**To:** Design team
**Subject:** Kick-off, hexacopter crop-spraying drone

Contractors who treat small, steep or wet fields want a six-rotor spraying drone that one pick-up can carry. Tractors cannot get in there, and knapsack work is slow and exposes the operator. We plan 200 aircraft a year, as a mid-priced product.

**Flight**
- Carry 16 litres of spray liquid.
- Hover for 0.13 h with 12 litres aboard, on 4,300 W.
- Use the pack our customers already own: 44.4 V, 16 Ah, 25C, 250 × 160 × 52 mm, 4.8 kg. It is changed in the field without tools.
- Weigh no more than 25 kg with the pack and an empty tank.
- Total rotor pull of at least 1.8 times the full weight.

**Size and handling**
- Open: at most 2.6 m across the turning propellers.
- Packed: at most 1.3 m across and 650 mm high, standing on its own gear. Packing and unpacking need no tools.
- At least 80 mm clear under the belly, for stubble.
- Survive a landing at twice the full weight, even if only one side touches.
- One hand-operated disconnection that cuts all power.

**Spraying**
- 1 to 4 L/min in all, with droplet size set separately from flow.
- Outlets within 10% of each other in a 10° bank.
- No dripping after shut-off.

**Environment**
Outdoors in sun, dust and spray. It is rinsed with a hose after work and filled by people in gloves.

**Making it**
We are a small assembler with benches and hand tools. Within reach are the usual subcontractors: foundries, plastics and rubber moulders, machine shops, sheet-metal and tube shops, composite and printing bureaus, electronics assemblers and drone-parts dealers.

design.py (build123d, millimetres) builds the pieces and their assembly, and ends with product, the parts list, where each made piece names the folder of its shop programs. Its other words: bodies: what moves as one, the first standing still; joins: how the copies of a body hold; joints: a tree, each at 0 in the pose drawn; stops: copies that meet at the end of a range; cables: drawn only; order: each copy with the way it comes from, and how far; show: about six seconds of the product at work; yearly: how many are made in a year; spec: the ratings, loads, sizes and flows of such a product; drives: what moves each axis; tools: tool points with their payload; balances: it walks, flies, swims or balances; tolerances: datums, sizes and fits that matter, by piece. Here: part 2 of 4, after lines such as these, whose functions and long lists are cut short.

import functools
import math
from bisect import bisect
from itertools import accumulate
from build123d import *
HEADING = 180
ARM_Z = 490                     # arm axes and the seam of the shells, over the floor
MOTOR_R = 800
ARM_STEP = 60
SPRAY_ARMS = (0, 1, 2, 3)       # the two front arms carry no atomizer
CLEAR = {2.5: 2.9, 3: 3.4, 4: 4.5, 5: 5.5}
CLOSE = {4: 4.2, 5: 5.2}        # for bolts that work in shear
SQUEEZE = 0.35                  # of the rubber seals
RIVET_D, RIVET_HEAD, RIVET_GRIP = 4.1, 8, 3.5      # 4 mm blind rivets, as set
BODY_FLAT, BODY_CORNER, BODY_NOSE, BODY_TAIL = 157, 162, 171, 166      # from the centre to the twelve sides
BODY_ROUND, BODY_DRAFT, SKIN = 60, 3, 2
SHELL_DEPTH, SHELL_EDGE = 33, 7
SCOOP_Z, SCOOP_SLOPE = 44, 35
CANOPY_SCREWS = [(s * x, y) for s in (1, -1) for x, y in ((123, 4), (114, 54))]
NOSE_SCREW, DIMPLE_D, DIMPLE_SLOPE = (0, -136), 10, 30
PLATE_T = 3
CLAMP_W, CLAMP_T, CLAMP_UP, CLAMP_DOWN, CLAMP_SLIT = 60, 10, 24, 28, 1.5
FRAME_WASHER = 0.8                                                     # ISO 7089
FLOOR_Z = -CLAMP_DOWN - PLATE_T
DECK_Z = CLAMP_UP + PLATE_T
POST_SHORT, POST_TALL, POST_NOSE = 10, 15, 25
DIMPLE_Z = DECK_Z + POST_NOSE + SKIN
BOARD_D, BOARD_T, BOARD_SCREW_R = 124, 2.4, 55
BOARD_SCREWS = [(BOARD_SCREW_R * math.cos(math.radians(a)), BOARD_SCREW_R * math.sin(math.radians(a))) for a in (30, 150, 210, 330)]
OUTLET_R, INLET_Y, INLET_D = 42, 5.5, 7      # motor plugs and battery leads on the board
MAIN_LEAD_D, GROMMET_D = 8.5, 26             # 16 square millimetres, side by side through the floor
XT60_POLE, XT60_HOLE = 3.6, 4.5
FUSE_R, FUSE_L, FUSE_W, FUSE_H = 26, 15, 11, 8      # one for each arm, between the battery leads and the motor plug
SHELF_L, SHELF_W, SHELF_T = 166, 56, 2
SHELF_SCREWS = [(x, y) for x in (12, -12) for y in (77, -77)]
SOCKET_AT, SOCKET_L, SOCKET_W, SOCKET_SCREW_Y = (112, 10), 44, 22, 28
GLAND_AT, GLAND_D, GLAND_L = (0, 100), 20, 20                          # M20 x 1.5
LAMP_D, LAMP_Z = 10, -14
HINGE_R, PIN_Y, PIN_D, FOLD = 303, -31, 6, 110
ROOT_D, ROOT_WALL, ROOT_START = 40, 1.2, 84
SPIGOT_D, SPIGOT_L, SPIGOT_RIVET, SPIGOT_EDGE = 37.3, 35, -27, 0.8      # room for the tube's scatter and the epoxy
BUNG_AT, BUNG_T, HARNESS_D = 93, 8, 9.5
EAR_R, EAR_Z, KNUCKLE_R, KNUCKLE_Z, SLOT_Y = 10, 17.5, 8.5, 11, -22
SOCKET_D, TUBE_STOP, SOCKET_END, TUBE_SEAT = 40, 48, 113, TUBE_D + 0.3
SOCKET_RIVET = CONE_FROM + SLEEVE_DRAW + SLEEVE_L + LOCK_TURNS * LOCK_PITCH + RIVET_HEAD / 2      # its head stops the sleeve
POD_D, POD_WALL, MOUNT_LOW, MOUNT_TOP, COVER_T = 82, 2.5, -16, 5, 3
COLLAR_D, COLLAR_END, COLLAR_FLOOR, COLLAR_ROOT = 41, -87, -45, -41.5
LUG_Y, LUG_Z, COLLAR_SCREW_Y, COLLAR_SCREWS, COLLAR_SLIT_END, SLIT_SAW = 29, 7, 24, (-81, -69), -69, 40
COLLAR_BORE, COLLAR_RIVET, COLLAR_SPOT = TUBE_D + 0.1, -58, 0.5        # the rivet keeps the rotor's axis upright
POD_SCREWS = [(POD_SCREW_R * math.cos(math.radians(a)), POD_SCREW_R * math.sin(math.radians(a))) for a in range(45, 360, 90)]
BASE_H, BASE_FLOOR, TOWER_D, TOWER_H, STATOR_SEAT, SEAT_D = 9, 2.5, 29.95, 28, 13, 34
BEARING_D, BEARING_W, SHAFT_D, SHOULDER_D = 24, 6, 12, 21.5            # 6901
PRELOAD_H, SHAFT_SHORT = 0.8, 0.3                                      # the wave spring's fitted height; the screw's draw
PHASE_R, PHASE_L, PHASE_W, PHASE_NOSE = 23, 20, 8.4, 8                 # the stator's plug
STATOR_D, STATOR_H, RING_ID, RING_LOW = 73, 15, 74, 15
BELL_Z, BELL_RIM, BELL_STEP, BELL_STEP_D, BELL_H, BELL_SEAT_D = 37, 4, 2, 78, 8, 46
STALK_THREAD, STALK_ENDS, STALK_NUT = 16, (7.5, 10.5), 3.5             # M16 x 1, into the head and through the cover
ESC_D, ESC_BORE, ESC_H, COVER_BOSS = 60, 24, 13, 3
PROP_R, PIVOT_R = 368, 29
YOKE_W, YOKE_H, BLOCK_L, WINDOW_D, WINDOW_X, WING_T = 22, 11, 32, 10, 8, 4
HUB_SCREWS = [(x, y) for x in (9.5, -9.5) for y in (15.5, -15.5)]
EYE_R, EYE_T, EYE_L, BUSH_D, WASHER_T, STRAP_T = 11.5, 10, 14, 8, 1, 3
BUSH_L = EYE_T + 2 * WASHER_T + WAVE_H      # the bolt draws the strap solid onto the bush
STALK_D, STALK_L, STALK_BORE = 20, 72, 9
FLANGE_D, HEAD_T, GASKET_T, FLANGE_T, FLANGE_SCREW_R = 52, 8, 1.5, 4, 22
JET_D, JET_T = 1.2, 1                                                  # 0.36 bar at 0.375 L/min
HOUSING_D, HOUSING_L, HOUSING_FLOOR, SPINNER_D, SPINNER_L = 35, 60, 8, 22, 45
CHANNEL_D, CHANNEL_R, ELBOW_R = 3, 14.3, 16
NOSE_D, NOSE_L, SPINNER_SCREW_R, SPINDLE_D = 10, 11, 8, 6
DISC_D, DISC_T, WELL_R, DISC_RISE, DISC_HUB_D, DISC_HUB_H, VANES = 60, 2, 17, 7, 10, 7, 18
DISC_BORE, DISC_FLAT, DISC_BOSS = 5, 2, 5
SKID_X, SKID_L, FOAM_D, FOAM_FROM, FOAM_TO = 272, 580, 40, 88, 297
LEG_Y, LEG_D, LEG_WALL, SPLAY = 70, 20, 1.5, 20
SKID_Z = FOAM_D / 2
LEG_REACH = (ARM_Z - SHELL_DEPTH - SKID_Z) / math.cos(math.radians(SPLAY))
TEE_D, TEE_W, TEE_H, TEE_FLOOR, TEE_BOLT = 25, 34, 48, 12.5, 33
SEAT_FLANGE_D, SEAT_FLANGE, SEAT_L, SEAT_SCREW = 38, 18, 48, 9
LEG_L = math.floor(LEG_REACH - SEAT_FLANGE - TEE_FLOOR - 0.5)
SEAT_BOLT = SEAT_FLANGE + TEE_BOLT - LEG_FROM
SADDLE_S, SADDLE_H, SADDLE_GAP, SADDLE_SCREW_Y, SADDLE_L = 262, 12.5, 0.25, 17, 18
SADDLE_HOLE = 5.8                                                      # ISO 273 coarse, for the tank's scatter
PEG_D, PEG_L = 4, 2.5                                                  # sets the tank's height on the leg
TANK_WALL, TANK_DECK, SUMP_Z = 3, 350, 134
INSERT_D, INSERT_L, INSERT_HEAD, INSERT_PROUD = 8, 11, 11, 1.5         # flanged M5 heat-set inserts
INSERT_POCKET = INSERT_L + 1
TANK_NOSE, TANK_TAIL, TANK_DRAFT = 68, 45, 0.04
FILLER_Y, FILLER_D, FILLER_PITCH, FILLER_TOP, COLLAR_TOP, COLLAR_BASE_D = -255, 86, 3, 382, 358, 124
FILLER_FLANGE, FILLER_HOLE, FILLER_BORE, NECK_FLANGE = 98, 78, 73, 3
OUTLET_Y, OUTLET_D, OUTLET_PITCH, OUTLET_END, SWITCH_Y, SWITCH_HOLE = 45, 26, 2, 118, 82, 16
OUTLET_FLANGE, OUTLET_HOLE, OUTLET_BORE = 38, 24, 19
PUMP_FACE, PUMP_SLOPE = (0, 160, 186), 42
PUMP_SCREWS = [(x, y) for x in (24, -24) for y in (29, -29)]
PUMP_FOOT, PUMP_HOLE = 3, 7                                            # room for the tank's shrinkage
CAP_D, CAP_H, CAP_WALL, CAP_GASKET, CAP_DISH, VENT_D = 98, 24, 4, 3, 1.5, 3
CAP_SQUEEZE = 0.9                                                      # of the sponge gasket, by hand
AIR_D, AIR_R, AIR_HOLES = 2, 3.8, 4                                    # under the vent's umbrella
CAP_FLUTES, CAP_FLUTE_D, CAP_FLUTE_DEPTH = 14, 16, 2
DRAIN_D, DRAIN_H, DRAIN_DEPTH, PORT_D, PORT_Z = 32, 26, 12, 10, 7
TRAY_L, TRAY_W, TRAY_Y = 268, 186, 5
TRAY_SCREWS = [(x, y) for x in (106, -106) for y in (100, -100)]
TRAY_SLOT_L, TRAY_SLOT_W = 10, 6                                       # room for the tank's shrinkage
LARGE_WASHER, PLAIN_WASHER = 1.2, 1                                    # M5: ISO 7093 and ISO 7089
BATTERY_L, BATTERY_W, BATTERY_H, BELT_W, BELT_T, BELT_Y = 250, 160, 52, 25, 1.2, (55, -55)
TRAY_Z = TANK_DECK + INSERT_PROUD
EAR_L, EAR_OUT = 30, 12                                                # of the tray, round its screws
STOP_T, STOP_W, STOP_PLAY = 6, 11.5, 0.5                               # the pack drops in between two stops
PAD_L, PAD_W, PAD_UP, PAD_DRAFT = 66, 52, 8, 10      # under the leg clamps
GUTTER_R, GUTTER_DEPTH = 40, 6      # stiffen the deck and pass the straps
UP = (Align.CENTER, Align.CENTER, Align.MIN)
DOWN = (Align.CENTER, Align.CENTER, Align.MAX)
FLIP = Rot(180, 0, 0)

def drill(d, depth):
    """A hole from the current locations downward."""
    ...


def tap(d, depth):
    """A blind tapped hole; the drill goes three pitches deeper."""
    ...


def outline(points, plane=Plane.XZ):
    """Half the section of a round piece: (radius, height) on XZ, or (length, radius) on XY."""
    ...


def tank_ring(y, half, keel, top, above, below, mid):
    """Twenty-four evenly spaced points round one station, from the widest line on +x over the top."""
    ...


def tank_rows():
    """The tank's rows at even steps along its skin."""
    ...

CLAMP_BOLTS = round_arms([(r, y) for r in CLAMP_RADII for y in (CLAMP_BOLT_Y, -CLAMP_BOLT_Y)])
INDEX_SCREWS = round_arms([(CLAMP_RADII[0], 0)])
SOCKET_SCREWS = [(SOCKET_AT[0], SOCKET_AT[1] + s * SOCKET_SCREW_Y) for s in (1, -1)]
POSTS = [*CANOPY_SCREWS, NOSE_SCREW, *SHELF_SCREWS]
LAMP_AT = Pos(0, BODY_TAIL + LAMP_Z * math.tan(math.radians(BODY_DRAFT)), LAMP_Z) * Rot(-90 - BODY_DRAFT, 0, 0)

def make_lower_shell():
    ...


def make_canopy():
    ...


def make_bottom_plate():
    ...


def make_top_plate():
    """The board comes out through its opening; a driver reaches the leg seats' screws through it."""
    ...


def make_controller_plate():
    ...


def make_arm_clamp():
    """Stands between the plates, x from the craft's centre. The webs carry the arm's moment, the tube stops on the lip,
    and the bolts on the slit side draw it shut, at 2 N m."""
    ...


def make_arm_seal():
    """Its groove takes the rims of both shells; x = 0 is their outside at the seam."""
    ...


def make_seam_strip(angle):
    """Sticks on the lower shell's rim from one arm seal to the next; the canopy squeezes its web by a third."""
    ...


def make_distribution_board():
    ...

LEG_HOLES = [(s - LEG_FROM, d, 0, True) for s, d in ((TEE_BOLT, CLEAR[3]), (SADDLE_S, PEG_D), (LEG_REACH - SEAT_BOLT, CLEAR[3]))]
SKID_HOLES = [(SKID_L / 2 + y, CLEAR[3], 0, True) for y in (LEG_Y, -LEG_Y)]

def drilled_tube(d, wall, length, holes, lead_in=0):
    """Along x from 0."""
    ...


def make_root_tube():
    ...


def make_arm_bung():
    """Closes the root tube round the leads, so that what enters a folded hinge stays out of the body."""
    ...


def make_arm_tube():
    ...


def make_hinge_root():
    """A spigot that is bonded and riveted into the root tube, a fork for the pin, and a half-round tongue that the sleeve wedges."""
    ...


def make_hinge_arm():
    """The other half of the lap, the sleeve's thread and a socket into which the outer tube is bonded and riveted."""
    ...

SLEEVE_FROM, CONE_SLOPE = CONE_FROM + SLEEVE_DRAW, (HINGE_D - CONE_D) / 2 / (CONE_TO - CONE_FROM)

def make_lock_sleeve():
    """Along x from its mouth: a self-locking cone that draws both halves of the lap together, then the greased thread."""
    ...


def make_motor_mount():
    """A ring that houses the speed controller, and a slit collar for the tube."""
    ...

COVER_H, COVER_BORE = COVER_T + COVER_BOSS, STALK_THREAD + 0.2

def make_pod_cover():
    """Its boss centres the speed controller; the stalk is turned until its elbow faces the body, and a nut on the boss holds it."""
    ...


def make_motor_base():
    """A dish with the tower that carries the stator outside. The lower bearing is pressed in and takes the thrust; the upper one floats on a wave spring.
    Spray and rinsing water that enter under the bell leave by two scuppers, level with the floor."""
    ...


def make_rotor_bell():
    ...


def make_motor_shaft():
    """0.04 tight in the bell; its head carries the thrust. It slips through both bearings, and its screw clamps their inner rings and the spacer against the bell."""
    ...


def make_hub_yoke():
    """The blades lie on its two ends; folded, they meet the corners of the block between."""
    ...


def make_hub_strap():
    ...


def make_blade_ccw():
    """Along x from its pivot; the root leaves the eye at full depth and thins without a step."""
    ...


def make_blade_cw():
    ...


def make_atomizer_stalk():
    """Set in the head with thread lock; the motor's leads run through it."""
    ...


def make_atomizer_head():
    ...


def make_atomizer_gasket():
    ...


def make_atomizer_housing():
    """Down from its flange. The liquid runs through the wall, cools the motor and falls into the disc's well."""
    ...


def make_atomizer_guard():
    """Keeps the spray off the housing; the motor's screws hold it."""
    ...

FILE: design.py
def make_atomizer_disc():
    """Up from its underside: a well, and a cone whose vanes lead the liquid to the rim."""
    rim = DISC_D / 2
    with BuildPart() as disc:
        revolve(outline([(0, -DISC_BOSS), (DISC_HUB_D / 2 - 0.8, -DISC_BOSS), (DISC_HUB_D / 2, 0), (WELL_R + 0.5, 0), (rim - 2.5, DISC_RISE), (rim, DISC_RISE), (rim, DISC_RISE + DISC_T), (rim - 3, DISC_RISE + DISC_T), (WELL_R, DISC_T),
                         (DISC_HUB_D / 2, DISC_T), (DISC_HUB_D / 2 - 0.2, DISC_HUB_H), (0, DISC_HUB_H)]))
        with BuildSketch(Plane.XZ):
            Polygon((WELL_R + 2, DISC_T + 0.5), (rim - 3, DISC_RISE + 1), (rim - 3.2, DISC_RISE + DISC_T + 1), (WELL_R + 2.2, DISC_T + 3), align=None)
        vane = extrude(amount=0.7, both=True, mode=Mode.PRIVATE)
        with PolarLocations(0, VANES):
            add(vane)
        with BuildSketch():
            Circle(DISC_BORE / 2 + 0.05)
            split(bisect_by=Plane.YZ.offset(DISC_FLAT + 0.05), keep=Keep.BOTTOM)
        extrude(amount=DISC_HUB_H, both=True, mode=Mode.SUBTRACT)
    return disc.part


# ================================================================ landing gear
def make_leg():
    return drilled_tube(LEG_D, LEG_WALL, LEG_L, LEG_HOLES)


def make_skid():
    return drilled_tube(LEG_D, LEG_WALL, SKID_L, SKID_HOLES)


def make_leg_seat():
    """The leg's axis is z; the face that bears on the body passes through the origin, tilted by the splay."""
    with BuildPart() as seat:
        revolve(outline([(0, 10), (SEAT_FLANGE_D / 2, 10), (SEAT_FLANGE_D / 2, 2 - SEAT_FLANGE), (SEAT_FLANGE_D / 2 - 2, -SEAT_FLANGE), (TEE_D / 2, -SEAT_FLANGE),
                         (TEE_D / 2, 0.5 - SEAT_L), (TEE_D / 2 - 0.5, -SEAT_L), (LEG_D / 2 + 0.55, -SEAT_L), (LEG_D / 2 + 0.05, 0.5 - SEAT_L), (LEG_D / 2 + 0.05, -SEAT_FLANGE), (0, -SEAT_FLANGE)]))
        split(bisect_by=Plane(Rot(0, SPLAY, 0)), keep=Keep.BOTTOM)
        with Locations(Rot(0, SPLAY, 0)):
            with GridLocations(2 * SEAT_SCREW, 2 * SEAT_SCREW, 2, 2):
                tap(4, 8.5)
        with Locations(Pos(TEE_D, 0, -SEAT_BOLT) * Rot(0, 90, 0)):
            drill(CLEAR[3], 2 * TEE_D)
    return seat.part


def tee_body():
    with BuildPart() as tee:
        Cylinder(TEE_D / 2 + 0.5, TEE_W, rotation=(90, 0, 0))
        Cylinder(TEE_D / 2, TEE_H, align=UP)
    return tee.part


def make_skid_tee():
    """The skid runs through it along y; the leg stands in it along z."""
    with BuildPart() as tee:
        add(tee_body())
        Cylinder(LEG_D / 2 + 0.05, TEE_W, rotation=(90, 0, 0), mode=Mode.SUBTRACT)
        with Locations((0, 0, TEE_H)):
            drill(LEG_D + 0.1, TEE_H - TEE_FLOOR)
            drill(LEG_D - 2, TEE_H)
        with Locations(*[Pos(TEE_D, 0, z) * Rot(0, 90, 0) for z in (0, TEE_BOLT)]):
            drill(CLEAR[3], 2 * TEE_D)
    return tee.part


FOAM_L, FOAM_BORE_L = FOAM_TO - FOAM_FROM, SKID_L / 2 - FOAM_FROM


def make_skid_sleeve():
    with BuildPart() as sleeve:
        with BuildSketch(Plane.XZ) as half:
            Polygon((LEG_D / 2 - 0.25, 0), (FOAM_D / 2 - 5, 0), (FOAM_D / 2, 18), (FOAM_D / 2, FOAM_L), (0, FOAM_L), (0, FOAM_BORE_L), (LEG_D / 2 - 0.25, FOAM_BORE_L), align=None)
            fillet(half.vertices().group_by(Axis.X)[-1].sort_by(Axis.Y)[-1], 9)
        revolve()
    return sleeve.part


def make_tank_clamp():
    """Half of a clamp round a leg, up from its split face; the leg lies along x. The gap between the halves is their draw; then the ears meet."""
    with BuildPart() as half:
        with BuildSketch(Plane.YZ):
            with Locations((0, -SADDLE_GAP)):
                Circle(LEG_D / 2 + 2.8)
            Rectangle(4 * SADDLE_SCREW_Y, 7)
        extrude(amount=SADDLE_L, both=True)
        with BuildSketch():
            SlotOverall(2 * SADDLE_SCREW_Y + 14, SADDLE_L, rotation=90)
        extrude(amount=SADDLE_H, taper=1.5, mode=Mode.INTERSECT)
        with BuildSketch():
            with Locations((0, SADDLE_SCREW_Y), (0, -SADDLE_SCREW_Y)):
                Circle(5.8)
        extrude(amount=SADDLE_H, taper=1.5)
        with BuildSketch():
            Rectangle(3.4, 2 * SADDLE_SCREW_Y)
        extrude(amount=SADDLE_H - 2, taper=1.5)
        with Locations((0, 0, -SADDLE_GAP)):
            Cylinder(LEG_D / 2, 2 * SADDLE_L, rotation=(0, 90, 0), mode=Mode.SUBTRACT)
        tip = LEG_D / 2 - SADDLE_GAP - PEG_L
        revolve(outline([(0, tip), (PEG_D / 2 - 0.35, tip), (PEG_D / 2 + 0.04, tip + 0.7), (PEG_D / 2 + 0.04, tip + PEG_L + 0.5), (0, tip + PEG_L + 0.5)]))
        with Locations((0, SADDLE_SCREW_Y), (0, -SADDLE_SCREW_Y)):
            Cone(SADDLE_HOLE / 2, SADDLE_HOLE / 2 + 0.15, SADDLE_H, align=UP, mode=Mode.SUBTRACT)
    return half.part


# ================================================================ tank
SIDES = [Rot(0, 0, a) * Pos(SKID_X, 0, SKID_Z) * Rot(0, -SPLAY, 0) for a in (0, 180)]       # z along the legs, x outward
LEGS = [side * Pos(0, y, 0) for side in SIDES for y in (LEG_Y, -LEG_Y)]
FLANK = SADDLE_H + SADDLE_GAP + INSERT_PROUD
SADDLES = [leg * Pos(0, 0, SADDLE_S) * Rot(0, 90, 0) for leg in LEGS]                        # z outward
PUMP_PLANE = Pos(*PUMP_FACE) * Rot(180 + PUMP_SLOPE, 0, 0)                                   # z outward
INSERTS = ([saddle * Pos(0, y, -FLANK) for saddle in SADDLES for y in (SADDLE_SCREW_Y, -SADDLE_SCREW_Y)]
           + [Pos(x, y + TRAY_Y, TANK_DECK) for x, y in TRAY_SCREWS] + [PUMP_PLANE * Pos(x, y, 0) for x, y in PUMP_SCREWS])
SWITCH_AT, OUTLET_AT, FILLER_AT = Pos(0, SWITCH_Y, SUMP_Z) * FLIP, Pos(0, OUTLET_Y, SUMP_Z) * FLIP, Pos(0, FILLER_Y, COLLAR_TOP)


@functools.cache
def tank_hull(wall):
    """The boat-shaped skin, or the room a wall inside it."""
    rings, wires = [tank_ring(*row) for row in tank_rows()], []
    for i, ring in enumerate(rings):
        before, after = rings[max(i - 1, 0)], rings[min(i + 1, len(rings) - 1)]
        inward = [(ring[(k + 1) % 24] - ring[k - 1]).cross(after[k] - before[k]).normalized() for k in range(24)]
        if i in (0, len(rings) - 1):
            inward = [Vector(0, 1 if i == 0 else -1, 0)] * 24
        points = [p + way * wall for p, way in zip(ring, inward)]
        edges = []
        for way, half in ((1, points[:13]), (-1, points[12:] + points[:1])):
            step = (half[1] - half[0]).length
            ends = [Vector(-way * TANK_DRAFT, 0, way * up).normalized() * step for up in (1, -1)]
            edges.append(Edge.make_spline(half, ends, parameters=list(range(13)), scale=False))
        wires.append(Wire(edges))
    return Solid.make_loft(wires)


def tank_collar(wall):
    """The raised seat of the filler neck, or the room a wall inside it."""
    foot = COLLAR_BASE_D / 2
    half = [(foot - 8, TANK_DECK - 24), (foot, TANK_DECK - 8), (foot - 2, TANK_DECK + 2), (FILLER_FLANGE / 2 + 3, COLLAR_TOP)]
    with BuildSketch(Plane.XZ) as section:
        Polygon(*half, *[(-r, z) for r, z in half[::-1]], align=None)
        fillet([v for v in section.vertices() if v.Y > TANK_DECK], 6)
        if wall:
            offset(amount=-wall)
        split(bisect_by=Plane.YZ)
    return revolve(section.sketch, mode=Mode.PRIVATE)


@functools.cache
def tank_form(wall):
    """The hull with pads for the leg clamps, flats for the tray, the pump and the sump, and the filler's collar."""
    flats = [Pos(0, 0, TANK_DECK), Pos(0, 0, SUMP_Z) * FLIP, PUMP_PLANE, SADDLES[0] * Pos(0, 0, -FLANK), SADDLES[2] * Pos(0, 0, -FLANK)]
    inset = wall / math.cos(math.radians(PAD_DRAFT))
    with BuildPart() as form:
        add(tank_hull(wall))
        with BuildSketch(*[Plane(saddle * Pos(-PAD_UP, 0, 1 - FLANK)) for saddle in SADDLES]):
            RectangleRounded(PAD_W - 2 * inset, PAD_L - 2 * inset, 10 - inset)
        extrude(amount=-90, taper=-PAD_DRAFT)
        for flat in flats:
            with Locations(flat * Pos(0, 0, -wall)):
                Box(900, 900, 100, align=UP, mode=Mode.SUBTRACT)
        with Locations(*[(0, TRAY_Y + y, TANK_DECK + GUTTER_R - GUTTER_DEPTH) for y in BELT_Y]):
            Cylinder(GUTTER_R + wall, 500, rotation=(0, 90, 0), mode=Mode.SUBTRACT)
        with Locations((0, FILLER_Y)):
            add(tank_collar(wall))
    return form.part


def insert_pocket(wall=0):
    """What a mould pin leaves for an insert, from the tank's skin inward, or the boss that grows a wall thick over the pin."""
    with BuildPart() as form:
        with Locations((0, 0, -INSERT_POCKET - wall)):
            Cylinder(INSERT_D / 2 + wall, INSERT_POCKET + INSERT_PROUD, align=UP)
        fillet(form.edges().group_by(Axis.Z)[0], wall + 1)
        if wall:
            with Locations((0, 0, 0.5 - wall)):
                Cone(INSERT_D / 2 + wall - 0.2, INSERT_D / 2 + wall + 1.2, 1.4, align=DOWN)
    return form.part


def make_tank():
    """The wall runs unbroken behind every insert."""
    boss, pocket = insert_pocket(TANK_WALL), insert_pocket()
    with BuildPart() as tank:
        add(tank_form(0))
        add(tank_form(TANK_WALL), mode=Mode.SUBTRACT)
        with Locations(*INSERTS):
            add(boss)
            add(pocket, mode=Mode.SUBTRACT)
        for place, d in ((SWITCH_AT, SWITCH_HOLE), (FILLER_AT, FILLER_HOLE), (OUTLET_AT, OUTLET_HOLE)):
            with Locations(place * Pos(0, 0, 1)):
                drill(d, TANK_WALL + 3)
    return tank.part


def neck_skin(d, pitch, high, flange, pilot):
    """From the threaded end to the pilot that centres it in the tank's hole; z = 0 is the face that is welded on."""
    root, start = d / 2 - 0.7 * pitch, NECK_FLANGE + 1.5 * pitch
    return [(d / 2 - 0.7, high), (d / 2, high - 0.7), (d / 2, start), (root, start), (root, NECK_FLANGE), (flange / 2, NECK_FLANGE), (flange / 2, 0),
            (pilot / 2 - 0.1, 0), (pilot / 2 - 0.1, 0.5 - TANK_WALL), (pilot / 2 - 0.6, -TANK_WALL)]


FILLER_SKIN = neck_skin(FILLER_D, FILLER_PITCH, FILLER_TOP - COLLAR_TOP, FILLER_FLANGE, FILLER_HOLE)
OUTLET_SKIN = neck_skin(OUTLET_D, OUTLET_PITCH, SUMP_Z - OUTLET_END, OUTLET_FLANGE, OUTLET_HOLE)


def welded_neck(skin, bore):
    with BuildPart() as neck:
        revolve(outline([*skin, (bore / 2, -TANK_WALL), (bore / 2, skin[0][1])]))
    return neck.part


def make_filler_neck():
    return welded_neck(FILLER_SKIN, FILLER_BORE)


def make_outlet_neck():
    return welded_neck(OUTLET_SKIN, OUTLET_BORE)


CAP_SKIN = [(CAP_D / 2 - 0.5, 0), (CAP_D / 2, 0.5), (CAP_D / 2, CAP_H - 2.5), (CAP_D / 2 - 2.5, CAP_H)]
CAP_FLOOR, CAP_SEAT_D, CAP_RELIEF = CAP_H - CAP_WALL, FILLER_D + 0.4, 5
CAP_FLUTE_R = CAP_D / 2 + CAP_FLUTE_D / 2 - CAP_FLUTE_DEPTH


def cap_dishes():
    """Three shallow fields between the cap's rim, its spokes and the vent's seat."""
    with BuildSketch(Plane.XY.offset(CAP_H)) as dishes:
        Circle(CAP_D / 2 - 8)
        Circle(10, mode=Mode.SUBTRACT)
        with PolarLocations(CAP_D / 4, 3, 30):
            Rectangle(CAP_D / 2, 5, mode=Mode.SUBTRACT)
        fillet(dishes.vertices(), 4.2)
    return dishes.sketch


def make_filler_cap():
    """Up from its rim; fluted for the hand, with the gasket in the thread's relief. The vent in its middle breathes both ways."""
    with BuildPart() as cap:
        revolve(outline([(FILLER_D / 2, 0), *CAP_SKIN, (VENT_D / 2, CAP_H), (VENT_D / 2, CAP_FLOOR), (CAP_SEAT_D / 2, CAP_FLOOR),
                         (CAP_SEAT_D / 2, CAP_FLOOR - CAP_RELIEF), (FILLER_D / 2, CAP_FLOOR - CAP_RELIEF)]))
        with PolarLocations(CAP_FLUTE_R, CAP_FLUTES):
            Cylinder(CAP_FLUTE_D / 2, CAP_H, align=UP, mode=Mode.SUBTRACT)
        extrude(cap_dishes(), -CAP_DISH, mode=Mode.SUBTRACT)
        with Locations((0, 0, CAP_H)):
            with PolarLocations(AIR_R, AIR_HOLES):
                drill(AIR_D, CAP_WALL)
    return cap.part


def make_cap_gasket():
    """Closed-cell EPDM sponge."""
    with BuildPart() as gasket:
        with BuildSketch():
            Circle(CAP_SEAT_D / 2 + 0.2)
            Circle(FILLER_BORE / 2, mode=Mode.SUBTRACT)
        extrude(amount=CAP_GASKET)
    return gasket.part


DRAIN_SKIN = [(DRAIN_D / 2 - 2, 0), (DRAIN_D / 2, 2), (DRAIN_D / 2, DRAIN_H - 0.5), (DRAIN_D / 2 - 0.5, DRAIN_H)]
PORT_FLAT, PORT_TAP, DRAIN_BORE = DRAIN_D / 2 - 1.5, 9, 10      # M10 x 1


def make_outlet_cap():
    """Up from its underside; it squeezes the strainer's rim against the neck, and has a port toward +x."""
    with BuildPart() as cap:
        revolve(outline([(0, 0), *DRAIN_SKIN, (OUTLET_D / 2, DRAIN_H), (OUTLET_D / 2, DRAIN_H - DRAIN_DEPTH), (DRAIN_BORE / 2, DRAIN_H - DRAIN_DEPTH), (DRAIN_BORE / 2, 3), (0, 3)]))
        with Locations((PORT_FLAT, 0, 0)):
            Box(5, DRAIN_D, DRAIN_H - DRAIN_DEPTH, align=(Align.MIN, Align.CENTER, Align.MIN), mode=Mode.SUBTRACT)
        with Locations(Pos(PORT_FLAT, 0, PORT_Z) * Rot(0, 90, 0)):
            drill(PORT_D, PORT_TAP)
            drill(PORT_D - 1, PORT_FLAT)
    return cap.part


def tray_slots():
    """They point at the tray's middle, which so stays in place however the tank shrinks."""
    with BuildSketch() as slots:
        with Locations(*[Pos(x, y) * Rot(0, 0, math.degrees(math.atan2(y, x))) for x, y in TRAY_SCREWS]):
            SlotOverall(TRAY_SLOT_L, TRAY_SLOT_W)
    return slots.sketch


def make_battery_tray():
    with BuildPart() as tray:
        with BuildSketch() as plan:
            Rectangle(TRAY_W, TRAY_L)
            with GridLocations(1, 2 * TRAY_SCREWS[0][1], 1, 2):
                Rectangle(2 * (TRAY_SCREWS[0][0] + EAR_OUT), EAR_L)
            fillet(plan.vertices(), 6)
            add(tray_slots(), mode=Mode.SUBTRACT)
            with Locations(*[(s * (BATTERY_W + BELT_T) / 2, y) for s in (1, -1) for y in BELT_Y]):
                SlotCenterToCenter(BELT_W + 1, 4.5, rotation=90, mode=Mode.SUBTRACT)
            for side in (1, -1):
                with Locations((side * 36, 0)):
                    with GridLocations(1, 24, 1, 9):
                        SlotOverall(58, 10, rotation=side * 25, mode=Mode.SUBTRACT)
        extrude(amount=PLATE_T)
    return tray.part


def make_battery_stop():
    """Lies on the tray under two of its screws, and cups one end of the pack."""
    (x, y), end = TRAY_SCREWS[0], BATTERY_L / 2 + STOP_PLAY + STOP_W
    half = [(x + EAR_OUT, y - EAR_L / 2), (x + EAR_OUT, y + EAR_L / 2), (TRAY_W / 2, end)]
    with BuildPart() as stop:
        with BuildSketch() as plan:
            Polygon(*half, *[(-u, v) for u, v in half[::-1]], align=None)
            RectangleRounded(BATTERY_W + 2 * STOP_PLAY, BATTERY_L + 2 * STOP_PLAY, 10, mode=Mode.SUBTRACT)
            fillet([v for v in plan.vertices() if abs(v.X) > TRAY_W / 2 - 1 or v.Y < y], 6)
            add(tray_slots(), mode=Mode.SUBTRACT)
        extrude(amount=STOP_T)
    return stop.part


# ================================================================ bought parts
CAP_HEAD = {2.5: (4.5, 2), 3: (5.5, 2.5), 4: (7, 3), 5: (8.5, 4)}                 # ISO 4762: head, key
BUTTON_HEAD = {3: (5.7, 1.65, 2), 4: (7.6, 2.2, 2.5), 5: (9.5, 2.75, 3)}          # ISO 7380: head, height, key
NUT = {3: (5.5, 2.4, 4), 4: (7, 3.2, 5), 5: (8, 4.7, 6.2)}                        # ISO 10511: flats, hexagon, height


def key_socket(key, top, depth):
    with BuildSketch(Plane.XY.offset(top)) as sketch:
        RegularPolygon(key / 2, 6, major_radius=False)
    extrude(sketch.sketch, -depth, mode=Mode.SUBTRACT)


def make_cap_screw(d, length):
    head, key = CAP_HEAD[d]
    with BuildPart() as screw:
        Cylinder(head / 2, d, align=UP)
        Cylinder(d / 2, length, align=DOWN)
        key_socket(key, d, 0.55 * d)
    return screw.part


def make_button_screw(d, length):
    head, high, key = BUTTON_HEAD[d]
    with BuildPart() as screw:
        revolve(outline([(0, -length), (d / 2, -length), (d / 2, 0), (head / 2, 0), (head / 2, 0.15 * high), (0.4 * head, 0.55 * high), (0.22 * head, high), (0, high)]))
        key_socket(key, high, 0.6 * high)
    return screw.part


def make_lock_nut(d):
    flats, hexagon, high = NUT[d]
    with BuildPart() as nut:
        with BuildSketch():
            RegularPolygon(flats / 2, 6, major_radius=False)
        extrude(amount=hexagon)
        Cylinder(0.47 * flats, high, align=UP)
        Cylinder(d / 2, high, align=UP, mode=Mode.SUBTRACT)
    return nut.part


def make_dome_nut():
    with BuildPart() as nut:
        with BuildSketch():
            RegularPolygon(3.5, 6, major_radius=False)
        extrude(amount=3.2)
        Cylinder(3.3, 8, align=UP)
        fillet(nut.edges().sort_by(Axis.Z)[-1], 3.1)
        Cylinder(2, 4.8, align=UP, mode=Mode.SUBTRACT)
    return nut.part


def make_ring(bore, outside, high):
    """A washer, a bush or a bearing's ring."""
    with BuildPart() as ring:
        Cylinder(outside / 2, high, align=UP)
        Cylinder(bore / 2, high, align=UP, mode=Mode.SUBTRACT)
    return ring.part


def make_post(high):
    with BuildPart() as post:
        with BuildSketch():
            RegularPolygon(2.75, 6, major_radius=False)
            Circle(1.5, mode=Mode.SUBTRACT)
        extrude(amount=high)
    return post.part


def make_hinge_pin():
    """ISO 7379 shoulder screw."""
    with BuildPart() as pin:
        Cylinder(5, 4.5, align=UP)
        Cylinder(PIN_D / 2 - 0.01, 2 * EAR_Z, align=DOWN)
        Cylinder(2.5, 2 * EAR_Z + 9.5, align=DOWN)
        key_socket(3, 4.5, 2.5)
    return pin.part


def make_tank_insert():
    """What is screwed on bears on its flange. Its knurls stand 0.2 out and melt into the boss; drawn plain"""
    with BuildPart() as insert:
        Cylinder(INSERT_D / 2, INSERT_L, align=DOWN)
        Cylinder(INSERT_HEAD / 2, INSERT_PROUD, align=UP)
        with Locations((0, 0, INSERT_PROUD)):
            drill(5, INSERT_PROUD + INSERT_L)
    return insert.part


def make_rivet():
    """As set: its blind end has swollen behind the wall."""
    shank, head, bulge = RIVET_D / 2, RIVET_HEAD / 2, -RIVET_GRIP - 0.2
    with BuildPart() as rivet:
        revolve(outline([(0, 1.7), (1.5, 1.7), (head, 1.2), (head, 0), (shank, 0), (shank, bulge), (shank + 0.7, bulge - 0.8), (shank, bulge - 2), (0, bulge - 2.4)]))
    return rivet.part


def make_stator():
    """36 teeth, with the winding's heads above and below."""
    with BuildPart() as stator:
        with BuildSketch():
            Circle(STATOR_D / 2)
            Circle(15, mode=Mode.SUBTRACT)
            with PolarLocations(STATOR_D / 2, 36):
                Rectangle(3, 1.6, mode=Mode.SUBTRACT)
        extrude(amount=STATOR_H)
        revolve(outline([(25, -2.5), (33.5, -2.5), (34.5, 0), (34.5, STATOR_H), (33.5, STATOR_H + 2.5), (25, STATOR_H + 2.5), (24, STATOR_H), (24, 0)]))
    return stator.part


def make_magnet_ring():
    """A steel ring with 42 magnets."""
    with BuildPart() as ring:
        add(make_ring(BELL_STEP_D + 0.06, POD_D, BELL_Z + BELL_STEP - RING_LOW))
        with BuildSketch(Plane.XY.offset(MOUNT_TOP + STATOR_SEAT - RING_LOW)):
            Circle(BELL_STEP_D / 2 + 0.5)
            Circle(RING_ID / 2, mode=Mode.SUBTRACT)
            with PolarLocations(RING_ID / 2, 42):
                Rectangle(3, 0.8, mode=Mode.SUBTRACT)
        extrude(amount=STATOR_H)
    return ring.part


def phase_nose(play):
    """One end is square, so that it enters one way."""
    with BuildSketch() as nose:
        SlotOverall(PHASE_L - 3 + 2 * play, PHASE_W - 2.4 + 2 * play, rotation=90)
        Rectangle(PHASE_W - 2.4 + 2 * play, PHASE_L / 2 - 1.5 + play, align=(Align.CENTER, Align.MIN))
    return nose.sketch


def make_phase_plug():
    """Down from the dish's floor. It meets its socket in the speed controller as the cover goes on."""
    reach = MOUNT_TOP + BASE_FLOOR - MOUNT_LOW - ESC_H
    with BuildPart() as plug:
        with BuildSketch():
            SlotOverall(PHASE_L + 2, PHASE_W + 2, rotation=90)
        extrude(amount=1)
        with BuildSketch():
            SlotOverall(PHASE_L - 0.1, PHASE_W - 0.1, rotation=90)
        extrude(amount=-reach)
        extrude(phase_nose(0), -reach - PHASE_NOSE)
        chamfer(plug.edges().group_by(Axis.Z)[0], 1)
    return plug.part


def make_speed_controller():
    with BuildPart() as controller:
        add(make_ring(ESC_BORE, ESC_D, ESC_H))
        extrude(Pos(PHASE_R, 0, ESC_H) * phase_nose(0.1), -PHASE_NOSE - 0.3, mode=Mode.SUBTRACT)
    return controller.part


SPINNER_PLUG_H = 5


def plug_nose():
    with BuildSketch() as nose:
        Circle(3.5)
        split(bisect_by=Plane.YZ.offset(2.5), keep=Keep.BOTTOM)
    return nose.sketch


def make_spinner_plug():
    """On the motor's back; a flat keys it."""
    with BuildPart() as plug:
        Cylinder(5, SPINNER_PLUG_H, align=UP)
        extrude(plug_nose(), -5)
    return plug.part


def make_spinner_case():
    with BuildPart() as case:
        Cylinder(SPINNER_D / 2, SPINNER_L, align=UP)
        extrude(Pos(0, 0, SPINNER_L) * plug_nose(), -5.5, mode=Mode.SUBTRACT)
        with Locations(FLIP):
            drill(SPINDLE_D + 0.1, SPINNER_L - 12)
            with Locations((0, SPINNER_SCREW_R), (0, -SPINNER_SCREW_R)):
                drill(2.5, 6)
    return case.part


SPINDLE_OUT, DISC_GRIP = HOUSING_FLOOR + NOSE_L + 1, DISC_HUB_H + DISC_BOSS


def make_spinner_shaft():
    with BuildPart() as shaft:
        with Locations((0, 0, -SPINDLE_OUT)):
            Cylinder(SPINDLE_D / 2, SPINDLE_OUT + SPINNER_L - 12.2, align=UP)
            Cylinder(2, DISC_GRIP + 4.3, align=DOWN)
        with BuildSketch(Plane.XY.offset(-SPINDLE_OUT)):
            Circle(DISC_BORE / 2)
            split(bisect_by=Plane.YZ.offset(DISC_FLAT), keep=Keep.BOTTOM)
        extrude(amount=0.8 - DISC_GRIP)
    return shaft.part


ELBOW_KNEE, ELBOW_STEM, HOSE_D, PUSH_IN = 16, 19, 8, 12
VALVE_FROM, VALVE_L = 10, 32      # along the elbow's stem


def make_hose_elbow():
    with BuildPart() as elbow:
        Cylinder(3, 6, align=DOWN)
        Cylinder(4.6, ELBOW_KNEE, align=UP)
        with Locations((0, 0, ELBOW_KNEE)):
            Sphere(4.8)
            with Locations(Rot(0, -45, 0)):
                Cylinder(HOSE_D / 2, ELBOW_STEM, align=UP)
                Cylinder(1.9, ELBOW_STEM, align=UP, mode=Mode.SUBTRACT)
            drill(4, ELBOW_KNEE + 6)
    return elbow.part


def make_drip_valve():
    """Up from its outlet, which holds the jet against the elbow's stem. Its sprung poppet is not drawn"""
    seat = ELBOW_STEM + JET_T - VALVE_FROM
    with BuildPart() as valve:
        revolve(outline([(HOSE_D / 2, 0), (5.5, 0), (6, 0.5), (6, VALVE_L - 0.5), (5.5, VALVE_L), (HOSE_D / 2, VALVE_L), (HOSE_D / 2, VALVE_L - PUSH_IN),
                         (2, VALVE_L - PUSH_IN), (2, seat), (HOSE_D / 2, seat)]))
    return valve.part


def make_blanking_plug():
    with BuildPart() as plug:
        Cylinder(STALK_D / 2, 2, align=UP)
        Cylinder(STALK_THREAD / 2, STALK_ENDS[1], align=DOWN)
        key_socket(6, 2, 5)
    return plug.part


FITTING_L, HOSE_TEE_L = 18, 21


def make_hose_fitting():
    with BuildPart() as fitting:
        revolve(outline([(3, -7), (PORT_D / 2, -7), (PORT_D / 2, 0), (7, 0), (7, FITTING_L - 4), (5.5, FITTING_L - 4), (5.5, FITTING_L - 2), (7, FITTING_L - 2), (7, FITTING_L),
                         (HOSE_D / 2, FITTING_L), (HOSE_D / 2, FITTING_L - PUSH_IN), (3, FITTING_L - PUSH_IN)]))
    return fitting.part


def make_hose_tee():
    """Its run lies along y, its stem points down."""
    end = HOSE_TEE_L
    with BuildPart() as tee:
        for turn in (Rot(90, 0, 0), Rot(-90, 0, 0), FLIP):
            with Locations(turn):
                add(revolve(outline([(0, 0), (5.5, 0), (5.5, 7), (7, 8), (7, end - 4), (5.5, end - 4), (5.5, end - 2), (7.5, end - 2), (7.5, end),
                                     (HOSE_D / 2, end), (HOSE_D / 2, end - PUSH_IN), (0, end - PUSH_IN)]), mode=Mode.PRIVATE))
        Cylinder(3, 2 * end, rotation=(90, 0, 0), mode=Mode.SUBTRACT)
        drill(5.8, end)
    return tee.part


TEE_OFF, TEE_DROP, TIE_W, TIE_T = 21.2, 27, 3.6, 1.2
LOOM_D, LOOM_S = 8, 392      # the tank's three leads, where they are tied to a leg


def make_cable_tie(round_d, other_d, apart):
    """Round a leg or its seat, and a hose tee's stem or the tank's leads."""
    with BuildSketch() as loop:
        Circle(round_d / 2)
        with Locations((apart, 0)):
            Circle(other_d / 2)
        make_hull()
    with BuildPart() as tie:
        with BuildSketch():
            offset(loop.sketch, TIE_T)
            with Locations((0, round_d / 2 + 3)):
                Rectangle(5, 4)
            add(loop.sketch, mode=Mode.SUBTRACT)
        extrude(amount=TIE_W / 2, both=True)
    return tie.part


METER_L = 32


def make_flow_meter():
    """A stem toward -x, a push-in socket toward +x."""
    with BuildPart() as meter:
        Cylinder(17, 22)
        Cylinder(HOSE_D / 2, 2 * METER_L, rotation=(0, 90, 0))
        with Locations(Pos(METER_L, 0, 0) * Rot(0, 90, 0)):
            Cylinder(7, METER_L, align=DOWN)
            drill(HOSE_D, PUSH_IN)
        Cylinder(2.8, 2 * METER_L, rotation=(0, 90, 0), mode=Mode.SUBTRACT)
    return meter.part

PUMP_AXIS, PUMP_INLET, PUMP_OUTLET, PUMP_END, PUMP_STEM = 27, -58, (-42, -50), 62, 19


def make_pump_case():
    """Foot on z = 0, motor toward +x, head and ports toward -x."""
    with BuildPart() as pump:
        with BuildSketch():
            RectangleRounded(64, 72, 5)
            with Locations(*PUMP_SCREWS):
                Circle(PUMP_HOLE / 2, mode=Mode.SUBTRACT)
        extrude(amount=PUMP_FOOT)
        Box(56, 24, PUMP_AXIS, align=UP)
        with BuildSketch(Plane.YZ.offset(-10)):
            with Locations((0, PUMP_AXIS)):
                RectangleRounded(46, 46, 9)
        extrude(amount=PUMP_INLET + 10)
        with Locations(Pos(PUMP_END, 0, PUMP_AXIS) * Rot(0, 90, 0)):
            Cylinder(21, PUMP_END + 10, align=DOWN)
            drill(8.1, PUMP_END + 10)
        with Locations(Pos(PUMP_INLET, 0, PUMP_AXIS) * Rot(0, -90, 0)):
            drill(PORT_D, PORT_TAP)
        with Locations(Pos(*PUMP_OUTLET, PUMP_AXIS) * Rot(90, 0, 0)):
            Cylinder(5.5, 30, align=DOWN)
            Cylinder(HOSE_D / 2, PUMP_STEM, align=UP)
    return pump.part


def make_pump_shaft():
    with BuildPart() as shaft:
        Cylinder(4, PUMP_END + 9.8, align=DOWN)
    return shaft.part


RIM_BORE, RIM_T, SWITCH_D, SEAL_LIP = 17, 2, 12, 2


def make_strainer():
    with BuildPart() as strainer:
        revolve(outline([(7.7, 0), (RIM_BORE / 2, 0), (RIM_BORE / 2, RIM_T), (8, 42), (0, 42), (0, 41.2), (7.2, 41.2)]))
        with Locations((0, 0, 29)):
            with PolarLocations(0, 3, angular_range=180):
                Box(20, 3, 18, mode=Mode.SUBTRACT)
    return strainer.part


def make_float_switch():
    with BuildPart() as switch:
        revolve(outline([(0, 5), (9, 5), (9, 0), (SWITCH_D / 2, 0), (SWITCH_D / 2, -8), (2.5, -8), (2.5, -14), (5.5, -14), (5.5, -30), (2.5, -30), (2.5, -38), (0, -38)]))
    return switch.part


def make_switch_seal():
    bore, hole = SWITCH_D / 2 - SQUEEZE, SWITCH_HOLE / 2 + SQUEEZE
    with BuildPart() as seal:
        revolve(outline([(bore, SEAL_LIP), (hole + 2, SEAL_LIP), (hole + 2, 0), (hole, 0), (hole, -TANK_WALL - 0.3), (hole + 0.5, -TANK_WALL - 0.5), (hole - 0.6, -7), (bore, -7)]))
    return seal.part


def make_vent():
    """The umbrella is up and lets air in; the duckbill at the end of its hollow stem lets it out. Its slit is not drawn"""
    with BuildPart() as vent:
        revolve(outline([(0.6, 2), (3, 1.8), (6, 0.6), (6, 0), (VENT_D / 2 + 0.1, 0), (VENT_D / 2 + 0.1, -CAP_WALL), (VENT_D / 2 + 0.5, -CAP_WALL - 0.3),
                         (1, -7), (0, -7), (0, -6.5), (0.6, -5)]))
    return vent.part


GLAND_THREAD = 10
GLAND_WAYS = {"pump": (0, -3, 4), "float switch": (3, 3, 2.5), "flow meter": (-3, 3, 2.5)}      # place and diameter


def make_gland():
    with BuildPart() as gland:
        with BuildSketch():
            RegularPolygon(12, 6, major_radius=False)
        extrude(amount=-5)
        revolve(outline([(0, GLAND_THREAD), (GLAND_D / 2, GLAND_THREAD), (GLAND_D / 2, 0), (11, 0), (11, 4 - GLAND_L), (8, -GLAND_L), (0, -GLAND_L)]))
        for x, y, d in GLAND_WAYS.values():
            with Locations((x, y, GLAND_THREAD)):
                drill(d + 0.2, GLAND_THREAD + GLAND_L)
    return gland.part


def make_grommet():
    """Up from the shell's underside, through shell and bottom plate."""
    hole, floor = GROMMET_D / 2 + 0.2, SKIN + PLATE_T
    with BuildPart() as grommet:
        revolve(outline([(0, -1.5), (hole + 2, -1.5), (hole + 2, 0), (hole, 0), (hole, floor), (hole + 0.6, floor), (hole - 1, floor + 3), (0, floor + 3)]))
        with Locations((0, INLET_Y, floor + 3), (0, -INLET_Y, floor + 3)):
            drill(MAIN_LEAD_D, floor + 5)
    return grommet.part


def make_lamp():
    with BuildPart() as lamp:
        revolve(outline([(0, 4), (4, 3.4), (6.5, 1.5), (6.5, 0), (LAMP_D / 2, 0), (LAMP_D / 2, -12), (0, -12)]))
    return lamp.part


def make_panel_nut(d, flats, high):
    with BuildPart() as nut:
        with BuildSketch():
            RegularPolygon(flats / 2, 6, major_radius=False)
            Circle(d / 2, mode=Mode.SUBTRACT)
        extrude(amount=-high)
    return nut.part


def make_case(length, width, high, corner):
    """A module, a pad or the battery."""
    with BuildPart() as case:
        with BuildSketch():
            RectangleRounded(length, width, corner)
        extrude(amount=high)
        if high > 5:
            fillet(case.edges().group_by(Axis.Z)[-1], min(corner, high) / 4)
    return case.part


def make_belt():
    """A loop round the battery and under the tray, up from the tray's underside."""
    high = PLATE_T + BATTERY_H
    with BuildPart() as belt:
        with BuildSketch(Plane.XZ):
            with Locations((0, high / 2)):
                RectangleRounded(BATTERY_W + 2 * BELT_T, high + 2 * BELT_T, BELT_T + 0.1)
                Rectangle(BATTERY_W, high, mode=Mode.SUBTRACT)
        extrude(amount=BELT_W / 2, both=True)
    return belt.part


SOCKET_HOOD, SOCKET_SHROUD, PLUG_L, POLE_Y, POLE_D = 18, 12, 20, 10, 8


def plug_outline(inset):
    """Two cut corners key it."""
    with BuildSketch() as plan:
        Rectangle(SOCKET_W - 2 * inset, SOCKET_L - 2 * inset)
        chamfer(plan.vertices().group_by(Axis.Y)[0], 6 - 0.6 * inset)
        fillet(plan.vertices(), 4 - inset)
    return plan.sketch


def make_battery_socket():
    """Down from the belly: a potted hood over the solder cups, then a shroud round the two pins, which are dead once the plug is out."""
    with BuildPart() as socket:
        extrude(plug_outline(0), -SOCKET_HOOD - SOCKET_SHROUD)
        extrude(Pos(0, 0, -SOCKET_HOOD) * plug_outline(1.9), -SOCKET_SHROUD, mode=Mode.SUBTRACT)
        with Locations((0, POLE_Y, -SOCKET_HOOD), (0, -POLE_Y, -SOCKET_HOOD)):
            Cylinder(POLE_D / 2, SOCKET_SHROUD - 1, align=DOWN)
        with BuildSketch():
            SlotOverall(2 * SOCKET_SCREW_Y + 10, SOCKET_W - 6, rotation=90)
        extrude(amount=-5)
        with Locations((0, SOCKET_SCREW_Y), (0, -SOCKET_SCREW_Y)):
            drill(3, 5)
    return socket.part


def make_battery_plug():
    """On the pack's leads; its live contacts lie deep in its nose."""
    nose = SOCKET_SHROUD - 0.3
    with BuildPart() as plug:
        extrude(plug_outline(0), -PLUG_L)
        extrude(plug_outline(2), nose)
        with Locations((0, POLE_Y, nose), (0, -POLE_Y, nose)):
            drill(POLE_D, nose)
    return plug.part


XT60_H = 24


def make_motor_plug():
    """A mated XT60 pair; its cut corners key it."""
    with BuildPart() as plug:
        with BuildSketch() as plan:
            Rectangle(8.2, 15.6)
            chamfer(plan.vertices().group_by(Axis.Y)[0], 2.6)
        extrude(amount=XT60_H)
        with Locations((0, XT60_POLE), (0, -XT60_POLE)):
            Cylinder(XT60_HOLE / 2 - 0.1, BOARD_T + 1.5, align=DOWN)
    return plug.part


# ================================================================ places
CRAFT = Rot(0, 0, HEADING)
GEAR, STRUTS, BRACKETS = ([CRAFT * place for place in places] for places in (SIDES, LEGS, SADDLES))
BODY = CRAFT * Pos(0, 0, ARM_Z)
ARMS = [BODY * Rot(0, 0, ARM_STEP * k) for k in range(6)]                # x outward
HINGES = [arm * Pos(HINGE_R, 0, 0) for arm in ARMS]
PODS = [arm * Pos(MOTOR_R, 0, 0) for arm in ARMS]
BASES = [pod * Pos(0, 0, MOUNT_TOP) for pod in PODS]
HUBS = [pod * Pos(0, 0, BELL_Z + BELL_H) * Rot(0, 0, 90) for pod in PODS]
PIVOTS = [[hub * Rot(0, 0, a) * Pos(PIVOT_R, 0, YOKE_H) for a in (0, 180)] for hub in HUBS]
BEARINGS = [base * Pos(0, 0, z) for base in BASES for z in (0, TOWER_H - BEARING_W)]
BLADE_Z = WASHER_T + EYE_T / 2
TUBE_RIVETS = [hinge * Rot(a, 0, 0) * Pos(x, 0, d / 2) for hinge in HINGES for x, d in ((SPIGOT_RIVET, ROOT_D), (SOCKET_RIVET, SOCKET_D)) for a in (90, -90)]
COVER_Z = MOUNT_LOW - COVER_T
HEAD_Z = COVER_Z - STALK_L - HEAD_T
HEADS = [PODS[k] * Pos(0, 0, HEAD_Z) for k in SPRAY_ARMS]
ELBOWS = [head * Pos(-ELBOW_R, 0, HEAD_T + ELBOW_KNEE) * Rot(0, -45, 0) for head in HEADS]      # z toward the hose
VALVES = [elbow * Pos(0, 0, VALVE_FROM) for elbow in ELBOWS]
HOUSINGS = [head * Pos(0, 0, SQUEEZE - GASKET_T) for head in HEADS]
SPINNERS = [housing * Pos(0, 0, HOUSING_FLOOR - HOUSING_L) for housing in HOUSINGS]
DISCS = [spinner * Pos(0, 0, -SPINDLE_OUT - DISC_HUB_H) for spinner in SPINNERS]
BOARD_Z = -CLAMP_DOWN + POST_SHORT
SHELF_Z = DECK_Z + POST_SHORT
PAD_T, FC_W, FC_L, FC_H, MODULE_H = 3, 46, 72, 18, 13
FC_Z = SHELF_Z + SHELF_T + PAD_T
MODULES = {a: BODY * Rot(0, 0, a) * Pos(112, 0, DECK_Z) for a in (90, 240, 270, 300)}
SOCKET = BODY * Pos(*SOCKET_AT, -SHELL_DEPTH)
CROSS = Rot(0, 90, 0)
GEAR_BOLTS = [leg * Pos(0, 0, s) * CROSS for leg in STRUTS for s in (0, TEE_BOLT, LEG_REACH - SEAT_BOLT)]
GEAR_GRIP = (TEE_D + 1, TEE_D, TEE_D) * 4
PUMP = CRAFT * PUMP_PLANE * Pos(0, 0, INSERT_PROUD)
CAP = CRAFT * Pos(0, FILLER_Y, FILLER_TOP + CAP_GASKET - CAP_SQUEEZE - CAP_FLOOR)
DRAIN = CRAFT * Pos(0, OUTLET_Y, OUTLET_END - RIM_T + SQUEEZE + DRAIN_DEPTH - DRAIN_H) * Rot(0, 0, 160)
STRAINER = DRAIN * Pos(0, 0, DRAIN_H - DRAIN_DEPTH)
SWITCH = CRAFT * SWITCH_AT * Pos(0, 0, SEAL_LIP)
FITTING = DRAIN * Pos(PORT_FLAT, 0, PORT_Z) * CROSS
SUCTION = PUMP * Pos(PUMP_INLET, 0, PUMP_AXIS) * Rot(0, -90, 0)
METER = DRAIN * Pos(PORT_FLAT + FITTING_L - PUSH_IN + METER_L, 0, PORT_Z)
TAIL_TEE = PUMP * Pos(*PUMP_OUTLET, PUMP_AXIS) * Rot(90, 0, 0) * Pos(0, 0, PUMP_STEM - PUSH_IN + HOSE_TEE_L) * Rot(0, 0, 90)
REAR_SEATS = [STRUTS[i] * Pos(0, 0, LEG_REACH) for i in (0, 3)]
LEG_TEES = [seat * Pos(TEE_OFF, 0, -TEE_DROP) for seat in REAR_SEATS]
LOOM = STRUTS[0] * Pos(0, 0, LOOM_S) * Rot(0, 0, 90)      # x aft
TRAY = CRAFT * Pos(0, TRAY_Y, TRAY_Z)
PLUG_Z = -SOCKET_HOOD - SOCKET_SHROUD

if __name__ == "__main__":
    lower_shell, canopy, bottom_plate, top_plate = make_lower_shell(), make_canopy(), make_bottom_plate(), make_top_plate()
    arm_clamp, arm_seal, root_tube, arm_tube = make_arm_clamp(), make_arm_seal(), make_root_tube(), make_arm_tube()
    hinge_root, hinge_arm, lock_sleeve, hinge_pin = make_hinge_root(), make_hinge_arm(), make_lock_sleeve(), make_hinge_pin()
    motor_mount, pod_cover, motor_base, rotor_bell = make_motor_mount(), make_pod_cover(), make_motor_base(), make_rotor_bell()
    motor_shaft, stator, magnet_ring, controller = make_motor_shaft(), make_stator(), make_magnet_ring(), make_speed_controller()
    inner_ring, outer_ring, large_washer = make_ring(SHAFT_D, 15.8, BEARING_W), make_ring(16.4, BEARING_D, BEARING_W), make_ring(5.3, 15, LARGE_WASHER)
    hub_yoke, hub_strap, blade_cw, blade_ccw = make_hub_yoke(), make_hub_strap(), make_blade_cw(), make_blade_ccw()
    blade_bush, blade_washer = make_ring(CLOSE[5], BUSH_D, BUSH_L), make_ring(BUSH_D + 0.1, 20, WASHER_T)
    stalk, head, gasket, housing, disc = make_atomizer_stalk(), make_atomizer_head(), make_atomizer_gasket(), make_atomizer_housing(), make_atomizer_disc()
    spinner_case, spinner_shaft, dome_nut, elbow, blanking_plug = make_spinner_case(), make_spinner_shaft(), make_dome_nut(), make_hose_elbow(), make_blanking_plug()
    leg_seat, leg_tube, skid, skid_tee, skid_sleeve, tank_clamp = make_leg_seat(), make_leg(), make_skid(), make_skid_tee(), make_skid_sleeve(), make_tank_clamp()
    tank_insert, hose_tee, belt, motor_plug, guard = make_tank_insert(), make_hose_tee(), make_belt(), make_motor_plug(), make_atomizer_guard()
    arm_fuse = make_case(FUSE_L, FUSE_W, FUSE_H, 1)
    short_post, tall_post, cable_tie, hose_fitting = make_post(POST_SHORT), make_post(POST_TALL), make_cable_tie(TEE_D, 14, TEE_OFF), make_hose_fitting()
    frame_washer, wave_washer, side_strip, arm_bung, rivet = make_ring(4.3, 9, FRAME_WASHER), make_ring(8.4, 16, 0.5), make_seam_strip(30), make_arm_bung(), make_rivet()
    spacer, preload_spring = make_ring(SHAFT_D + 0.1, 15, TOWER_H - 2 * BEARING_W), make_ring(19.5, BEARING_D - 0.3, PRELOAD_H)
    phase_plug, spinner_plug, stalk_nut, battery_stop = make_phase_plug(), make_spinner_plug(), make_panel_nut(STALK_THREAD, 19, STALK_NUT), make_battery_stop()
    drip_valve, jet, plain_washer = make_drip_valve(), make_ring(JET_D, HOSE_D - 0.1, JET_T), make_ring(5.3, 10, PLAIN_WASHER)
    button, cap_screw, lock_nut = functools.cache(make_button_screw), functools.cache(make_cap_screw), functools.cache(make_lock_nut)

    assembly = Compound(children=[
        BODY * Pos(0, 0, FLOOR_Z) * bottom_plate,  # Bottom plate-1
        BODY * Pos(0, 0, CLAMP_UP) * top_plate,  # Top plate-1
        BODY * lower_shell,  # Lower shell-1
        BODY * canopy,  # Canopy-1
        *[arm * arm_clamp for arm in ARMS],  # Arm clamp
        *[BODY * Pos(x, y, DECK_Z + FRAME_WASHER) * cap_screw(4, 70) for x, y in CLAMP_BOLTS],  # Frame bolt
        *[BODY * Pos(x, y, z) * frame_washer for z in (DECK_Z, FLOOR_Z - FRAME_WASHER) for x, y in CLAMP_BOLTS],  # Frame washer
        *[BODY * Pos(x, y, FLOOR_Z - FRAME_WASHER) * FLIP * lock_nut(4) for x, y in CLAMP_BOLTS],  # Frame nut
        *[BODY * Pos(x, y, FLOOR_Z) * FLIP * button(4, 14) for x, y in INDEX_SCREWS],  # Index screw, nylon patch
        *[arm * Pos(BODY_FLAT, 0, 0) * arm_seal for arm in ARMS],  # Arm seal
        *[BODY * Pos(x, y, DECK_Z) * tall_post for x, y in CANOPY_SCREWS],  # Canopy post
        BODY * Pos(*NOSE_SCREW, DECK_Z) * make_post(POST_NOSE),  # Nose post-1
        *[BODY * Pos(*place) * button(3, 8) for place in (*[(x, y, SCOOP_Z) for x, y in CANOPY_SCREWS], (*NOSE_SCREW, DIMPLE_Z))],  # Canopy screw, nylon patch
        *[BODY * Rot(0, 0, a) * side_strip for a in (0, 120, 180, 300)],  # Side strip
        BODY * make_seam_strip(270),  # Nose strip-1
        BODY * make_seam_strip(90),  # Tail strip-1
        *[BODY * Pos(x, y, DECK_Z) * short_post for x, y in SHELF_SCREWS],  # Controller post
        *[BODY * Pos(x, y, CLAMP_UP) * FLIP * button(3, 8) for x, y in POSTS],  # Post screw, thread lock
        BODY * Pos(0, 0, SHELF_Z) * make_controller_plate(),  # Controller plate-1
        *[BODY * Pos(x, y, SHELF_Z + SHELF_T) * button(3, 6) for x, y in SHELF_SCREWS],  # Controller plate screw, thread lock
        BODY * Pos(0, 0, SHELF_Z + SHELF_T) * make_case(FC_W - 4, FC_L - 4, PAD_T, 3),  # Damping pad-1
        BODY * Pos(0, 0, FC_Z) * make_case(FC_W, FC_L, FC_H, 5),  # Flight controller-1
        MODULES[270] * make_case(32, 48, MODULE_H, 3),  # Power module-1
        MODULES[240] * make_case(30, 40, MODULE_H, 3),  # Radio receiver-1
        MODULES[90] * make_case(44, 44, MODULE_H, 18),  # Satellite receiver-1
        MODULES[300] * make_case(32, 40, MODULE_H, 3),  # CAN hub-1
        BODY * LAMP_AT * make_lamp(),  # Status lamp-1
        BODY * LAMP_AT * Pos(0, 0, -SKIN) * make_panel_nut(LAMP_D, 13, 3),  # Lamp nut-1
        *[BODY * Pos(x, y, -CLAMP_DOWN) * short_post for x, y in BOARD_SCREWS],  # Board post
        *[BODY * Pos(x, y, -SHELL_DEPTH) * FLIP * button(3, 10) for x, y in BOARD_SCREWS],  # Shell screw, nylon patch
        BODY * Pos(0, 0, BOARD_Z) * make_distribution_board(),  # Distribution board-1
        *[BODY * Pos(x, y, BOARD_Z + BOARD_T) * button(3, 6) for x, y in BOARD_SCREWS],  # Board screw, thread lock
        *[arm * Pos(FUSE_R, 0, BOARD_Z + BOARD_T) * arm_fuse for arm in ARMS],  # Arm fuse
        *[arm * Pos(OUTLET_R, 0, BOARD_Z + BOARD_T) * motor_plug for arm in ARMS],  # Motor plug
        SOCKET * make_battery_socket(),  # Battery socket-1
        *[BODY * Pos(x, y, -CLAMP_DOWN) * button(3, 10) for x, y in SOCKET_SCREWS],  # Socket screw, nylon patch
        SOCKET * Pos(0, 0, PLUG_Z) * make_battery_plug(),  # Battery plug-1
        BODY * Pos(0, 0, -SHELL_DEPTH) * make_grommet(),  # Floor grommet-1
        BODY * Pos(*GLAND_AT, -SHELL_DEPTH) * make_gland(),  # Cable gland-1
        BODY * Pos(*GLAND_AT, -CLAMP_DOWN) * FLIP * make_panel_nut(GLAND_D, 24, 5),  # Gland nut-1

        *[arm * Pos(ROOT_START, 0, 0) * root_tube for arm in ARMS],  # Root tube
        *[arm * Pos(BUNG_AT, 0, 0) * CROSS * arm_bung for arm in ARMS],  # Arm bung
        *[hinge * hinge_root for hinge in HINGES],  # Hinge root
        *[hinge * hinge_arm for hinge in HINGES],  # Hinge arm
        *[hinge * Pos(0, PIN_Y, EAR_Z) * hinge_pin for hinge in HINGES],  # Hinge pin
        *[hinge * Pos(0, PIN_Y, -EAR_Z) * FLIP * lock_nut(5) for hinge in HINGES],  # Hinge nut
        *[hinge * Pos(SLEEVE_FROM, 0, 0) * lock_sleeve for hinge in HINGES],  # Lock sleeve
        *[hinge * Pos(TUBE_STOP, 0, 0) * arm_tube for hinge in HINGES],  # Arm tube
        *[place * rivet for place in TUBE_RIVETS],  # Tube rivet

        *[pod * motor_mount for pod in PODS],  # Motor mount
        *[pod * Pos(x, COLLAR_SCREW_Y, LUG_Z) * cap_screw(3, 14) for pod in PODS for x in COLLAR_SCREWS],  # Collar screw, thread lock
        *[pod * Pos(COLLAR_RIVET, 0, COLLAR_SPOT - COLLAR_D / 2) * FLIP * rivet for pod in PODS],  # Collar rivet
        *[pod * Pos(0, 0, COVER_Z) * pod_cover for pod in PODS],  # Pod cover
        *[pod * Pos(x, y, COVER_Z) * FLIP * button(4, 30) for pod in PODS for x, y in POD_SCREWS],  # Pod screw, thread lock
        *[pod * Pos(0, 0, MOUNT_LOW) * controller for pod in PODS],  # Speed controller
        *[PODS[k] * Pos(0, 0, COVER_Z) * FLIP * blanking_plug for k in range(6) if k not in SPRAY_ARMS],  # Blanking plug
        *[pod * Pos(0, 0, COVER_Z + COVER_H) * FLIP * stalk_nut for pod in PODS],  # Stalk nut, thread lock
        *[base * motor_base for base in BASES],  # Motor base
        *[base * Pos(PHASE_R, 0, BASE_FLOOR) * phase_plug for base in BASES],  # Phase plug
        *[base * Pos(0, 0, STATOR_SEAT) * stator for base in BASES],  # Motor stator
        *[place * outer_ring for place in BEARINGS],  # Bearing outer ring
        *[place * inner_ring for place in BEARINGS],  # Bearing inner ring
        *[base * Pos(0, 0, BEARING_W) * spacer for base in BASES],  # Bearing spacer
        *[base * Pos(0, 0, TOWER_H - BEARING_W - PRELOAD_H) * preload_spring for base in BASES],  # Preload spring
        *[base * motor_shaft for base in BASES],  # Motor shaft
        *[pod * Pos(0, 0, BELL_Z) * Rot(0, 0, 90) * rotor_bell for pod in PODS],  # Rotor bell
        *[pod * Pos(0, 0, RING_LOW) * magnet_ring for pod in PODS],  # Motor rotor
        *[base * FLIP * large_washer for base in BASES],  # Thrust washer
        *[base * FLIP * Pos(0, 0, LARGE_WASHER) * button(5, 10) for base in BASES],  # Shaft screw, thread lock

        *[hub * hub_yoke for hub in HUBS],  # Hub yoke
        *[hub * Pos(x, y, WING_T) * cap_screw(3, 12) for hub in HUBS for x, y in HUB_SCREWS],  # Hub screw, thread lock
